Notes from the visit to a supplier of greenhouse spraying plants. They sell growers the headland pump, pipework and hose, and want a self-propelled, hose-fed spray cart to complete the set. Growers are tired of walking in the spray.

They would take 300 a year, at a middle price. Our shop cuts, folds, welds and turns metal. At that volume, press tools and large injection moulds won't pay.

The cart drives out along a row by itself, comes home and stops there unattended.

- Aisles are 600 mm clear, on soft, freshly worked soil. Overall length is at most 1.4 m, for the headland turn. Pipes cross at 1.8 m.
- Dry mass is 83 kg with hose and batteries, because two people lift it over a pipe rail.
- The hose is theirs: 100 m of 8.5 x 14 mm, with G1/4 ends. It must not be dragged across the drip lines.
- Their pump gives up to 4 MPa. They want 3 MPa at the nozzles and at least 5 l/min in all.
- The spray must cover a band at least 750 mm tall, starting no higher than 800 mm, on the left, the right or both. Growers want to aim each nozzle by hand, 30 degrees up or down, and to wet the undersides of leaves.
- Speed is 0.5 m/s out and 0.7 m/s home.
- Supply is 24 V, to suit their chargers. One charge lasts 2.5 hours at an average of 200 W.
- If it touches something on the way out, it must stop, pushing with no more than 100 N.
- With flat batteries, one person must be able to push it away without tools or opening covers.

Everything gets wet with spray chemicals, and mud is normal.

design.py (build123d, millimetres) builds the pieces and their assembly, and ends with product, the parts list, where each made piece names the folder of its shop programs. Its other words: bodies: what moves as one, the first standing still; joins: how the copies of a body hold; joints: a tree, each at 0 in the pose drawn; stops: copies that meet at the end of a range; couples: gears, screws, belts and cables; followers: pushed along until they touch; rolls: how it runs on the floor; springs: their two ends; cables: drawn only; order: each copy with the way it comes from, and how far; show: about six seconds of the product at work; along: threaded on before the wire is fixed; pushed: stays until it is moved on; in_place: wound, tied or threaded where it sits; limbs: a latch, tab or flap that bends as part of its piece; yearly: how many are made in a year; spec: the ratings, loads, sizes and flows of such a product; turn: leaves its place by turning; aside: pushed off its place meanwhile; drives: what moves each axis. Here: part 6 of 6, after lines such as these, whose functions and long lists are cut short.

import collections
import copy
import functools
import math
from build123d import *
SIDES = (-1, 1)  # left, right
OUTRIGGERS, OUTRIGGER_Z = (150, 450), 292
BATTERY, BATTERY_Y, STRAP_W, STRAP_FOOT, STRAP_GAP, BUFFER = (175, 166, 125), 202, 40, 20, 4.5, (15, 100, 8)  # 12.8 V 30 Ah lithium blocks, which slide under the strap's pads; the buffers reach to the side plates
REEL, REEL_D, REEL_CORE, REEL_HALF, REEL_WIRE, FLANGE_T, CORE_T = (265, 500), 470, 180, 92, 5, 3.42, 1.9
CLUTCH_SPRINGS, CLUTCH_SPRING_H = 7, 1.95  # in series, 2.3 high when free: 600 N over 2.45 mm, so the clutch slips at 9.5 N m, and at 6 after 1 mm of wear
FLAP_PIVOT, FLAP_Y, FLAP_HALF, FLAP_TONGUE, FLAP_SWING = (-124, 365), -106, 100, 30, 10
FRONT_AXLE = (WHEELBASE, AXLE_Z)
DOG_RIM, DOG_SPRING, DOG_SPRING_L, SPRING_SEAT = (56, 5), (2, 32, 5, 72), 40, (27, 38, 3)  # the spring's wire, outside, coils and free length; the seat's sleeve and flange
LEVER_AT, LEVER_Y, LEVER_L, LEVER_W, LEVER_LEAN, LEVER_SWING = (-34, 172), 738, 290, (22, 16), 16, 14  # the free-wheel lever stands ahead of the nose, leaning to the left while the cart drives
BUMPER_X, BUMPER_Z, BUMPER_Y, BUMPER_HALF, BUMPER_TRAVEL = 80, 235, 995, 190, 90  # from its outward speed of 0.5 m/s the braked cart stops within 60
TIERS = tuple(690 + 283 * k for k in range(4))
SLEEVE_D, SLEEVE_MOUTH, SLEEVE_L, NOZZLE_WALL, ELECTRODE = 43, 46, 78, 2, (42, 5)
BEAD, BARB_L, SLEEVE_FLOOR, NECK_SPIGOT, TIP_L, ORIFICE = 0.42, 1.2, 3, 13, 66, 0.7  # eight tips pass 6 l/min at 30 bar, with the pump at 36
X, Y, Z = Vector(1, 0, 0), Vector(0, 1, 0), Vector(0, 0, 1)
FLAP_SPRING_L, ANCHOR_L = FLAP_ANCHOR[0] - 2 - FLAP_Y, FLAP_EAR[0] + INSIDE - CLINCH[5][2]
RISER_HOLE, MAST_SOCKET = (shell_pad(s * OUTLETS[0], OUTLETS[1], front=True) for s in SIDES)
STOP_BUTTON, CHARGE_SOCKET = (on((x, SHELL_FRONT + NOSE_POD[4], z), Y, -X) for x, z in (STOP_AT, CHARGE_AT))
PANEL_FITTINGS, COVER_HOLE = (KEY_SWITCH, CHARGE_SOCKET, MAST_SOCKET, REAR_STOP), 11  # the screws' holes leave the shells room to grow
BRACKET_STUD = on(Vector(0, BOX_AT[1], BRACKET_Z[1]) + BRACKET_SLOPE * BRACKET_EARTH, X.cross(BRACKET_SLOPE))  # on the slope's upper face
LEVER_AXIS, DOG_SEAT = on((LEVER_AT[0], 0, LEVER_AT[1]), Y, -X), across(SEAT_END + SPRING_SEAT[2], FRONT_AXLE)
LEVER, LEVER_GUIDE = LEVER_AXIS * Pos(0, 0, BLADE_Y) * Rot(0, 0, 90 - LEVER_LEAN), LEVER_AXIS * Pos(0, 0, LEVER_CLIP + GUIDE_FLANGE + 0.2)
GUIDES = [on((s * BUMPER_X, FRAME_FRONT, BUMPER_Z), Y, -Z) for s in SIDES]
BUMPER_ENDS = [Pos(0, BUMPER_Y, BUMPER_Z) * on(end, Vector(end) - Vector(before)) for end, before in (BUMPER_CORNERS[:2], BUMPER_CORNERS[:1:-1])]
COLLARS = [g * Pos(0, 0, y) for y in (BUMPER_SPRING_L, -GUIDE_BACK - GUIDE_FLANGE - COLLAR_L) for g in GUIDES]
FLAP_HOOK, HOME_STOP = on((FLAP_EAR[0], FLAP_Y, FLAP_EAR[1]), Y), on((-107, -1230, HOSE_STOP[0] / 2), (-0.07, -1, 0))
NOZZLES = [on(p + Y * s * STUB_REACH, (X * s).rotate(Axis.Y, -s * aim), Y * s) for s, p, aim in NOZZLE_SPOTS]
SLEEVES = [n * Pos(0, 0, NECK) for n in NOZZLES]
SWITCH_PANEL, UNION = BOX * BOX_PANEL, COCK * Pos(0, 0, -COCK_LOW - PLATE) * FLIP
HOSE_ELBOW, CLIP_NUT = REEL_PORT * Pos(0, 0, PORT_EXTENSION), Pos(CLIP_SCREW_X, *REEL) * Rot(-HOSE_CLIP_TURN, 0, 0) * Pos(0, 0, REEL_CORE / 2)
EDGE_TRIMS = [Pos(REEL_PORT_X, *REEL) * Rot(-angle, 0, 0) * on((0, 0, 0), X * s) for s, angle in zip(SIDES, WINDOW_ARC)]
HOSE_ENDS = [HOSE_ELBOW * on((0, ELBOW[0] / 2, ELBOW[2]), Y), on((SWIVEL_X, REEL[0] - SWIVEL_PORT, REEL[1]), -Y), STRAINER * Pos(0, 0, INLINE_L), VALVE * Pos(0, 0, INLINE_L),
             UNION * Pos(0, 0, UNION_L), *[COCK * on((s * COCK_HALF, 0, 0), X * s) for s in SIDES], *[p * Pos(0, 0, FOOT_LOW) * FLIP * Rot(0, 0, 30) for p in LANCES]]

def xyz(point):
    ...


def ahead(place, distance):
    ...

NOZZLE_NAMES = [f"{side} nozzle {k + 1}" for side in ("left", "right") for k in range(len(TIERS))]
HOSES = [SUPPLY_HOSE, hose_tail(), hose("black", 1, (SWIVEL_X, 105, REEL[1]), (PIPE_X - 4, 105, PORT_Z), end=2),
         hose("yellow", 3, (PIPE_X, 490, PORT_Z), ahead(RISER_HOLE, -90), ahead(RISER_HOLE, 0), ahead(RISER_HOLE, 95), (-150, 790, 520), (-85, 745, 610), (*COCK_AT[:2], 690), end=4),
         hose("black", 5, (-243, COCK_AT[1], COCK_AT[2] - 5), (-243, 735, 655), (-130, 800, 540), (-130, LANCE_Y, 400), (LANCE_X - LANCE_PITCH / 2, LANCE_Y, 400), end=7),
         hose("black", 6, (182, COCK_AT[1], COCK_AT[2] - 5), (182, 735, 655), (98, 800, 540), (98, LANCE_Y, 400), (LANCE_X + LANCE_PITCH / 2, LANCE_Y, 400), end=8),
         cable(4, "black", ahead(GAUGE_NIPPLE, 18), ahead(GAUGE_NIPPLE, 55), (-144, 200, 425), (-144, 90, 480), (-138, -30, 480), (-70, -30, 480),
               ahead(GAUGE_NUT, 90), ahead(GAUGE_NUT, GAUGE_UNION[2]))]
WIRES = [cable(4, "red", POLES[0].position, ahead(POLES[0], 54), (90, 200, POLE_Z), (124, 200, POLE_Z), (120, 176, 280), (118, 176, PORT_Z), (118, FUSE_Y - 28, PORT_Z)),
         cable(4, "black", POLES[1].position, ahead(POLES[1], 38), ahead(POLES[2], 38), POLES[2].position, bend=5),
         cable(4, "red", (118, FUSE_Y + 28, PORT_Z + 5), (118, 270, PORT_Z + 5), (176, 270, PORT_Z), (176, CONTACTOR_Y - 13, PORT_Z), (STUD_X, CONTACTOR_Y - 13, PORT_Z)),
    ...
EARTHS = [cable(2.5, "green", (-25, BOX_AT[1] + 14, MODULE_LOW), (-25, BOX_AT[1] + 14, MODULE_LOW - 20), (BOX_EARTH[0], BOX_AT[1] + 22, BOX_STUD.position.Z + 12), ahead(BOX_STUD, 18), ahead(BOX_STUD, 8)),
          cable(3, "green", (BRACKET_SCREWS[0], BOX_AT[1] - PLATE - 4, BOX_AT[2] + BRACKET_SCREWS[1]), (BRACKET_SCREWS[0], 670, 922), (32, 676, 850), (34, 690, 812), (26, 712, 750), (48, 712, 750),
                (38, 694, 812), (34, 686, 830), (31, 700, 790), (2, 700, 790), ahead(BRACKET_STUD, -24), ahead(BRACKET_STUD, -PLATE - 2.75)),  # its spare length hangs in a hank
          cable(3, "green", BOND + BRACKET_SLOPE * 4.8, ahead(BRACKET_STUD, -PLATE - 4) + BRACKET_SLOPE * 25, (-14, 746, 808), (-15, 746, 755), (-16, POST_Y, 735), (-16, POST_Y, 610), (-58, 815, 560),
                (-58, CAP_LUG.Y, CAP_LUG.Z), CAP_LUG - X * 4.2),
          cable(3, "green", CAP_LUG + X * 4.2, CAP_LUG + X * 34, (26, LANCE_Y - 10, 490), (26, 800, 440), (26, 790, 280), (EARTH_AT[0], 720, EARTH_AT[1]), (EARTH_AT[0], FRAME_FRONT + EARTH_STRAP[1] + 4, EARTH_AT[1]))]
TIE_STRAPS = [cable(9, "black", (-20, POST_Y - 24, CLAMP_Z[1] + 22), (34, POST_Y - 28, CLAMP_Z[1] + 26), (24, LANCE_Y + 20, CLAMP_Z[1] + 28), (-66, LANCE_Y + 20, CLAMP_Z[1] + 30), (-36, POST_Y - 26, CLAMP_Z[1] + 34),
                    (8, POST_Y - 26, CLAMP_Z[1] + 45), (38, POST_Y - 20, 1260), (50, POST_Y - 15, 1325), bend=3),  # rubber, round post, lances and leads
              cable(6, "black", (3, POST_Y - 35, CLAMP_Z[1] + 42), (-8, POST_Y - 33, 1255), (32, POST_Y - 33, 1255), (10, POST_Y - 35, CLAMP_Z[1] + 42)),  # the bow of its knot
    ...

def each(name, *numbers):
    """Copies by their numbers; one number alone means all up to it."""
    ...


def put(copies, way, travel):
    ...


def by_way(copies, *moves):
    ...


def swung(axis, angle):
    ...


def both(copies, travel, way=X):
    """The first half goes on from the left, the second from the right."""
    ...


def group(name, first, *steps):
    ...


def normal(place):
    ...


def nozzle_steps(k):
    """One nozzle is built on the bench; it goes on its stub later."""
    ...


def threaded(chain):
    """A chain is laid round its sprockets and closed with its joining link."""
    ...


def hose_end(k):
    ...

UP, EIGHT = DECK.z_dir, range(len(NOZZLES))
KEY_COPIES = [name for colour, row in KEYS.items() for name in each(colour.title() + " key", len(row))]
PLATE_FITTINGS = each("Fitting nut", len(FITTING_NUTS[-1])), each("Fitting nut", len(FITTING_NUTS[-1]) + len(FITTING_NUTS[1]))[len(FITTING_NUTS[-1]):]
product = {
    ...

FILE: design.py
    "springs": [{"copy": f"Bumper spring-{k + 1}", "from": ["frame", xyz(g)], "to": ["bumper", xyz(COLLARS[k])]} for k, g in enumerate(GUIDES)] + [
        {"copy": "Flap spring-1", "from": ["flap", xyz(FLAP_HOOK)], "to": ["frame", xyz(ahead(FLAP_HOOK, FLAP_SPRING_L))]},
        {"copy": "Dog spring-1", "from": ["front axle", xyz(DOG_SEAT)], "to": ["dog", xyz(ahead(DOG_SEAT, DOG_SPRING_L))]}],
    # Supply rails
    #   24 V, 30 A: two 12.8 V 30 Ah lithium batteries in series, the 30 A fuse, the contactor, and the "plus" and "minus" leads to the controller.
    #   24 V, 5 A, always live: from the 7.5 A fuse by the contactor's plug and the "control" cable. It takes the charge, and feeds the coils of contactor and relay through a 0.5 A fuse, the key and both stops.
    #   24 V, 2 A, switched: from the contactor through a 2.6 A fuse and the controller's relay, to brake, valve, mast, sensors and regulators. With the relay open the turning motor can't feed it.
    #   12 V, 0.1 A for the gate drivers and 5 V, 0.1 A for the microcontroller and keypad: regulators on the controller.
    # Loads and inputs, each on the controller's connector of that name
    #   "motor": 24 V, 13 A, 20 A peak, from the bridge. "brake": 0.4 A. "valve": 0.4 A. "mast": 0.2 A to the high-voltage module, through its toggle switch. Each has a low-side driver.
    #   "wheel", "reel", "flap", "left bumper", "right bumper": proximity switches, 24 V, 10 mA. "keypad": eight keys and three lamps.
    #   "key", "rear stop", "stop": any one of them drops contactor and relay, which cuts the motor, sets the brake, shuts the valve and ends the high voltage. "charge": its third pole inhibits travel.
    #   Only leads of one kind share a plug: JST PH 2 for the key and stops, XH 2 for brake, valve and mast, XH 3 for sensors, VH 3 for "control", Micro-Fit 3 for "charge".
    # Earth: the module's return is screwed to the box. Green leads join box, bracket, the lances' lower clamp and the frame's earth bolt, whose strap trails on the soil.
    "cables": [*HOSES, *WIRES, *EARTHS, *TIE_STRAPS],
    "order": [
        group("left plate", "Side plate-1", put(each("Plate nut", 6) + PLATE_FITTINGS[0] + each("Bar nut", 3, 4), X, 10), put("Stay nut-1", -X, 10)),
        group("right plate", "Side plate-2", put(each("Plate nut", 12)[6:] + PLATE_FITTINGS[1] + each("Bar nut", 2), -X, 10)),
        group("rear plate", "Rear plate-1", put(each("Shelf nut", 2), Z, 10)),
        group("console tray", "Console tray-1", put(each("Console nut", 4), -UP, 6), put(each("Controller standoff", 8), -UP, 12)),
        group("cross tube", "Cross tube-1", put(each("Weld nut", 2), Y, 10)),
        group("nose", "Front plate-1", put("Earth nut-1", -Y, 8), put(["Nose rail-1", "Lower rail-1"], -Y, 30), put([*each("Bumper guide", 2), "Lever guide-1"], Y, 70)),
        group("socket", "Mast socket-1", put("Socket floor-1", -Z, 10), put(each("Weld nut", 3, 4), Y, 10), put([*each("Mast arm", 2), "Lever gate-1"], -Y, 10)),
        *[group(f"upright {k + 1}", f"Upright-{k + 1}", put(each("Cover nut", k + 1, k + 5), X * -s, 6)) for k, (s, y) in enumerate((s, y) for s in SIDES for y in OUTRIGGERS)],
        {"put": ["@left plate"]}, put("@rear plate", X, 20), put("@nose", X, 20), put("@console tray", X, 20), put("@right plate", X, 30), put("Rear axle-1", X, 330), put("@cross tube", Z, 30),
        *both(each("Outrigger", 4), 20), *both([f"@upright {n}" for n in (1, 2, 3, 4)], 40), put("@socket", Y, 60), *both(each("Cross tube plug", 2), 15),
        *both(each("Guide bush", 3, 4, 1, 2), 20, Y), *both(each("Lever bush", 2, 1), 20, Y),

        group("steady", "Gear steady-1", put(each("Steady nut", 2), -Y, 8), put(each("Tail nut", 2), X, 8), put(each("Case foot", 2), -X, 12)),
        by_way(["Gear case-1", "Gear output-1", "Motor-1", "Motor brake-1"], -X * 6, Z * 320), by_way("@steady", -X * 50, -Y * 30, Z * 220), put(each("Steady bolt", 2), Y, 15),
        *both(each("Gear bolt", 8), 20), put(each("Case foot", 3, 4), X, 12), by_way("Winding tray-1", X * 10, Z * 320), by_way(each("Case post", 3, 4), X * 40, Z * 320),

        group("dog", "Dog collar-1", put(each("Dog pin", 3), X, 20)),
        group("axle sprocket", "Axle sprocket-1", put("Sprocket bush-1", X, 20)),
        group("front axle", "Front axle-1", put("Axle key-2", Z, 10), put("Axle circlip-2", X, 220), put("@axle sprocket", X, 220), put("Axle circlip-3", X, 200), put("@dog", -X, 220),
              put("Dog spring-1", -X, 180), put("Spring seat-1", -X, 180), put("Axle circlip-1", -X, 130), put("Drive tray-1", X, 220), put("Drive lid-1", -X, 200)),
        *[group(f"idler {n}", f"Idler stud-{n}", put([f"Idler roller-{n}", f"Idler race-{n}"], X * s, 15), put(f"Idler circlip-{n}", X * s, 8)) for n, s in zip((1, 2), SIDES)],
        {**put("@front axle", -Z, 330), "turn": swung(FRONT_AXLE, 25)}, *both(each("Bearing housing", 2), 120), *both(each("Housing screw", 6), 20),
        put(["Axle bearing outer-1", "Axle bearing inner-1"], -X, 110), put(["Axle bearing outer-2", "Axle bearing inner-2"], X, 110), put(each("Axle key", 1, 3), Z, 10),
        group("countershaft", "Countershaft-1", put(["Gear key-1", *each("Pinion key", 2)], Z, 10)), put("@countershaft", X, 160),
        *[{**step, "aside": {"Drive lid-1": [-60, 0, 0]}} for step in (
            by_way(each("Case post", 2), -X * 40, Z * 220), by_way("@idler 1", -X * 47, Z * 220), by_way("Drive pinion-1", -X * 41, Z * 100), by_way("Countershaft circlip-1", -X * 20, Z * 100))],
        *[by_way(c, X * 15, -Y * 45, -Z * 220) for c in ("Idler washer-1", "Idler bolt-1")], threaded("Drive"), put(each("Case screw", 2), -X, 12),
        group("lever", "Lever shaft-1", put("Lever hub-1", Y, 12)), {**put("@lever", Y, 270), "turn": {"at": xyz(LEVER.position), "axis": xyz(Y), "angle": LEVER_LEAN}},
        group("blade", "Dog lever-1", put("Lever knob-1", Y, 10), put("Knob screw-1", -Y, 15)), by_way("@blade", Y * 3.5, X * 3, Z * 40, Plane(LEVER).x_dir * 130), put(each("Lever bolt", 2), Y, 50),
        by_way("Lever circlip-1", -Y * 130, Z * 220), by_way("Dog fork-1", Z * 260), put(each("Fork bolt", 2), -X, 15),

        group("bumper", "Bumper bow-1", put(each("Bumper rod", 2), -Y, 30), *[put(f"Bumper plug-{k + 1}", normal(p), 15) for k, p in enumerate(BUMPER_ENDS)]),
        put(each("Bumper spring", 2), Y, 100), put(each("Bumper collar", 2), Y, 20), put("@bumper", Y, 380),
        by_way(each("Bumper collar", 3, 4), -Y * 40, -Z * 250), put(each("Collar screw", 2), -Z, 200), by_way(each("Collar screw", 3, 4), -Z * 30, -Y * 40, -Z * 220),

        group("carriage", "Carriage-1", put("Roller bar-1", -Z, 10), put(each("Bar screw", 2), -Z, 30), put(each("Roller", 2), -Z, 10), put(each("Roller screw", 2), -Z, 70)),
        by_way("@carriage", Z * 180, -Y * 200), put("Guide rod-1", X, 230), put("Traverse screw-1", -X, 240), *both(each("Screw bush", 2), 60), *both(each("Bush screw", 4), 15),
        *[by_way(c, Z * 100, -Y * 200) for c in ("Follower-1", "Follower keeper-1", each("Keeper screw", 2))],
        put("Hold down roller-1", -Y, 80), put("Guide rod-3", X, 230), by_way("Flap-1", Z * 8.5, -Y * 80),
        group("sill", "Sill cradle-1", put(each("Cradle nut", 2), Z, 6), put("Sill roller-1", Z, 25), put("Sill pin-1", X, 165), *both(each("Sill circlip", 2), 6)), put("@sill", -Y, 30), put(each("Cradle screw", 2), -Z, 10),
        put(each("Roller", 3, 4), -Y, 30), put(each("Roller screw", 3, 4), Z, 65),
        put(each("Flap washer", 2), -Y, 40), put("Guide rod-2", X, 230), put(each("Rod shim", 3), X, 10), *both(each("Rod circlip", 6), 10),
        put("Spring anchor-1", X, 10), put("Flap spring-1", X, 20),
        put(each("Case foot", 5, 6), -X, 12), by_way("Timing tray-1", -X * 21, Z * 320), put(each("Short case post", 2), -X, 30),

        group("drum", "Reel core-1", *both(each("Reel hub", 2), 40), *both(each("Reel flange", 2), 30), *both(each("Reel rim", 2), 20), put("Clip nut-1", normal(CLIP_NUT), 20),
              *[by_way(f"Edge trim-{k + 1}", Plane(p).y_dir * 8, Plane(p).x_dir * 200) for k, p in enumerate(EDGE_TRIMS)]),
        put("@drum", (0, 0.18, 1), 520),
        group("reel shaft", "Reel shaft-1", put("Drum key-1", Z, 10)),
        group("port", "Port boss-1", *both(each("Boss seal", 2), 20), put(["Bonded seal ring-1", "Bonded seal lip-1"], Z, 10), put("Port extension-1", Z, 15)),
        by_way("@port", Z * 45, Y * 15 - X * 6, Z * 200), put("@reel shaft", X, 320), put("Boss screw-1", Z, 240),
        *both(each("Bearing housing", 3, 4), 90), *both(each("Housing screw", 12)[6:], 50),
        put(["Reel bearing outer-1", "Reel bearing inner-1"], -X, 90), put(["Reel bearing outer-2", "Reel bearing inner-2"], X, 90), *both(each("Reel circlip", 2), 80),
        by_way("Reel key-1", Z * 10, -X * 60), by_way("Reel key-2", Z * 10, X * 60), put("Hose elbow-1", Z, 200),
        by_way(["Hose nipple-1", "Hose ferrule-1"], Y * 10, Z * 200), put("Hose clip-1", normal(CLIP_NUT), 20), put("Clip screw-1", normal(CLIP_NUT), 25),
        put("Drag pad-1", -X, 25), put("Drag leaf-1", -X, 10), put(each("Leaf screw", 2), -X, 10),
        *[put(c, X, 60) for c in ("Clutch disc-1", "Clutch lining-1", "Clutch sprocket-1", "Clutch lining-2", "Clutch disc-2", *each("Clutch spring", CLUTCH_SPRINGS), *each("Clutch nut", 2))],
        put(["Freewheel hub-1", "Freewheel sprocket-1"], X, 60), put("Countershaft circlip-2", X, 20),
        put("@idler 2", X, 45), *[by_way(c, -X * 12.5, -Y * 2.5, Z * 330) for c in ("Idler washer-2", "Idler bolt-2")], threaded("Winding"),
        {**put("Winding lid-1", X, 40), "turn": swung(REEL, 118)}, put(each("Case screw", 3, 4), X, 12),
        by_way("Screw key-1", Z * 10, -X * 40), put("Screw sprocket-1", -X, 40), put("Screw circlip-1", -X, 20), put("Timing pinion-1", -X, 70), threaded("Timing"),
        {**put("Timing lid-1", -X, 50), "turn": swung(REEL, -116)}, put(each("Case screw", 5, 6), -X, 12),
        put(each("Swivel seal", 2), -X, 40), put("Swivel-1", -X, 40), put("Swivel circlip-1", -X, 15), put("Shaft plug-1", -X, 15), put("Stay bush-1", -X, 40), put("Swivel stay-1", -X, 75), hose_end(1),

        group("valve string", "Tee block-1", put(["Strainer head-1", "Strainer bowl-1"], -Y, 15), put(["Valve body-1", "Valve coil-1"], Y, 15), put("Gauge nipple-1", Z, 12), hose_end(2), hose_end(3)),
        put("@valve string", -X, 100), put(each("Tee screw", 2), -X, 70),
        {"put": ["Supply hose-1"], "in_place": "wound"}, put("Hose stop-1", -Y, 40),
        put([*each("Proximity switch", 3), "Reel switch-1"], X, 30), put("Proximity switch-4", -X, 30), put(each("Switch nut", 4), X, 48), put("Switch nut-5", -X, 60),
        put(["Contactor-1", "Fuse holder-1"], X, 60), put(each("Contactor screw", 4), X, 15), *both(each("Loom grommet", 2), 10),
        by_way(each("Loom clip", 2), -X * 7, -Y * 35, Z * 200), put(each("Loom clip", 3, 4), X, 8),
        group("strap", "Battery strap-1", put(each("Battery pad", 2), -Z, 20)),
        group("belly", "Battery tray-1", *both(each("Tray nut", 4), 10, -X), put(each("Strap nut", 2), -Z, 10), put(each("Battery buffer", 3), Z, 10), put("@strap", Z, 15), put(each("Strap bolt", 2), Z, 15)),
        by_way("@belly", Y * 15, -Z * 170), *both(each("Tray bolt", 4), 15),
        group("left bar", "Battery bar-2", put("Bar pad-3", X, 20)), put("@left bar", -X, 40), put(each("Bar bolt", 2), -X, 15),
        put(["Idle rim-1", "Idle tyre-1", "Wheel bearings-1"], -X, 100), put(["Idle rim-2", "Idle tyre-2", "Wheel bearings-2"], X, 100),
        put(["Drive rim-1", "Drive tyre-1"], -X, 100), put(["Drive rim-2", "Drive tyre-2"], X, 100), *both(each("Wheel shim", 1, 3, 2, 4), 10), *both(each("Wheel circlip", 1, 3, 2, 4), 10),

        put("Controller board-1", UP, 70), put(each("Controller screw", 8), UP, 10),
        group("keypad", "Keypad plate-1", put(each("Keypad standoff", 7), UP, 12), put(KEY_COPIES, -UP, 15), put("Keypad board-1", -UP, 10), put(each("Keypad board screw", 7), -UP, 10), put("Keypad overlay-1", UP, 10),
              put("Keypad gasket-1", -UP, 15), put("Window seal-1", UP, 10)),
        put("@keypad", UP, 30), put(each("Keypad screw", 4), UP, 12),

        group("shell", "Shell-1", put(["Gauge case-1", "Gauge dial-1", "Gauge pointer-1", "Gauge glass-1"], -Y, 50), put(each("Gauge screw", 3), -Y, 15),
              *[step for k, (copies, p) in enumerate(zip((["Key switch-1"], ["Charging socket-1", "Socket cap-1"], ["Mast connector-1", "Mast plug-1"], ["Rear stop switch-1", "Rear stop knob-1"]), PANEL_FITTINGS))
                for step in (put(copies, normal(p), 30), put(f"Panel nut-{k + 1}", -normal(p), 25))],
              put(["Stop switch-1", "Stop head-1"], normal(STOP_BUTTON), 55), put("Stop nut-1", -normal(STOP_BUTTON), 55), put(["Stop boot-1", "Socket boot-1"], -Y, 45),
              put("Nose grommet-1", normal(RISER_HOLE), 15)),
        *both(each("Cover pad", 1, 2, 5, 6, 3, 4, 7, 8), 10), put("@shell", Z, 520), *both(each("Cover spacer", 4), 15), *both(each("Cover washer", 4), 15), *both(each("Cover screw", 4), 20),
        by_way("Gauge washer-1", Y * 5, Z * 250), by_way("Gauge union-1", Y * 13, Z * 250),
        put("Handle-1", Z, 180), put(each("Lock nut", 4), Y, 10), put(each("Handle bolt", 2), Y, 40),
        put("Hood-1", Z, 320), *both(each("Cover spacer", 8)[4:], 25), *both(each("Cover washer", 8)[4:], 25), *both(each("Cover screw", 8)[4:], 30),

        *[group(f"electrode {k + 1}", f"Electrode-{k + 1}", put(f"Electrode tab-{k + 1}", -normal(NOZZLES[k]), 10)) for k in EIGHT], *[nozzle_steps(k) for k in EIGHT],
        *[group(f"lance {n}", f"Lance-{n}", put(f"Lance cap-{n}", Z, 15), put(f"Lance foot-{n}", -Z, 15), put(each("Stub", 4 * n)[-4:], Y * s, 15), put(each("Stop pin", 4 * n)[-4:], Y * s, 10),
                put(each("Stub seal", 8 * n)[-8:], Y * s, 35), *[put("@" + name, Y * s, 40) for name in NOZZLE_NAMES[4 * n - 4:4 * n]], put(each("Aim washer", 4 * n)[-4:], Y * s, 15),
                put(each("Aim nut", 4 * n)[-4:], Y * s, 15), hose_end(6 + n))
          for n, s in zip((1, 2), SIDES)],
        group("mast box", "Box front-1", put([*each("Box nut", 2), "Return nut-1"], Y, 10), *both(each("Knob nut", 2), 8, -X), put("Box back-1", Y, 70),
              by_way("Box grommet-1", Z * 10, -X * 40), put("Box gland-1", -Z, 12), by_way("Gland nut-1", Z * 10, X * 40), by_way(each("Lamp", 2), -normal(SWITCH_PANEL) * 10, -X * 50),
              by_way("Toggle switch-1", -normal(SWITCH_PANEL) * 12, X * 50), *[put(c, normal(SWITCH_PANEL), 20) for c in ("Switch guard-1", "Switch plate-1", "Switch boot-1")],
              by_way("Voltage module-1", Y * 8, -Z * 52, X * 100), put(each("Module screw", 4), -Y, 12), *both(each("Box cover", 2), 15), *both(each("Box knob", 2), 15)),
        group("bracket", "Box bracket-1", put("Bond nut-1", normal(BRACKET_STUD), 8), put("Bond screw-1", -normal(BRACKET_STUD), 12),
              put(each("Holder nut", 2), Y, 8), put("Cock holder-1", -Y, 10), put(each("Holder bolt", 2), -Y, 15)),
        group("mast", "Post-1", put(each("Lance clamp", 2), Z, 950), put(each("Clamp knob", 2), -Y, 25), put("Post plug-1", Z, 20), put(each("Bracket nut", 2), -Y, 20), put("@bracket", -Y, 20),
              put(each("Bracket bolt", 2), -Y, 20), put(["Cock body-1", "Cock handle-1"], Z, 20), put("Cock union-1", -Z, 15), hose_end(4), hose_end(5), hose_end(6),
              put("@mast box", X, 110), put([*each("Box bolt", 2), "Return screw-1"], -Y, 15),
              by_way("@lance 1", Y * 10, -X * 200), by_way("@lance 2", Y * 10, X * 200), put(each("Clamp cap", 2), Y, 15), put(each("Cap screw", 2), Y, 35),
              {"put": ["Loom tie-1", "Lance tie-1"], "in_place": "tied"}),
        put("@mast", Z, 160), put(each("Socket bolt", 2), Y, 25), put("Earth strap-1", Y, 70), put("Earth bolt-1", Y, 15),

        *[group(f"battery {n}", f"Battery-{n}", put(each("Terminal boot", 2 * n - 1, 2 * n), Z, 10)) for n in (1, 2)], group("battery bar", "Battery bar-1", put(each("Bar pad", 2), -X, 20)),
        by_way("@battery 1", Y * BATTERY[1], X * 310), put("@battery 2", X, 310), put("@battery bar", X, 130), put(each("Bar knob", 2), X, 15),
    ],
    "show": [
        {"move": {name: 15 for name in NOZZLE_NAMES}, "seconds": 1}, {"move": {"cock": 90}, "seconds": 0.5}, {"move": {"cock": 0}, "seconds": 0.5},
        {"move": {"drive": 1080}, "seconds": 2.5}, {"move": {"bumper": BUMPER_TRAVEL}, "seconds": 0.3}, {"move": {"bumper": 0, **{name: 0 for name in NOZZLE_NAMES}}, "seconds": 0.6},
        {"move": {"drive": 0}, "seconds": 2.5}, {"move": {"flap": FLAP_SWING}, "seconds": 0.2}, {"move": {"flap": 0}, "seconds": 0.2},
    ],
    "spec": {"grams": 83000, "volts": 24, "watts": 200, "run_hours": 2.5,
             "flows": [{"of": "water", "bar": 30, "in": xyz(ahead(HOSE_ENDS[0], 25)), "out": xyz(ahead(HOSE_ENDS[1], 25)), "bore": 5},
                       *[{"of": "water", "bar": 30, "in": xyz(ahead(HOSE_ENDS[7 + k // len(TIERS)], 25)), "out": xyz(ahead(SLEEVES[k], SLEEVE_L - 2)), "bore": ORIFICE} for k in EIGHT]]},
}
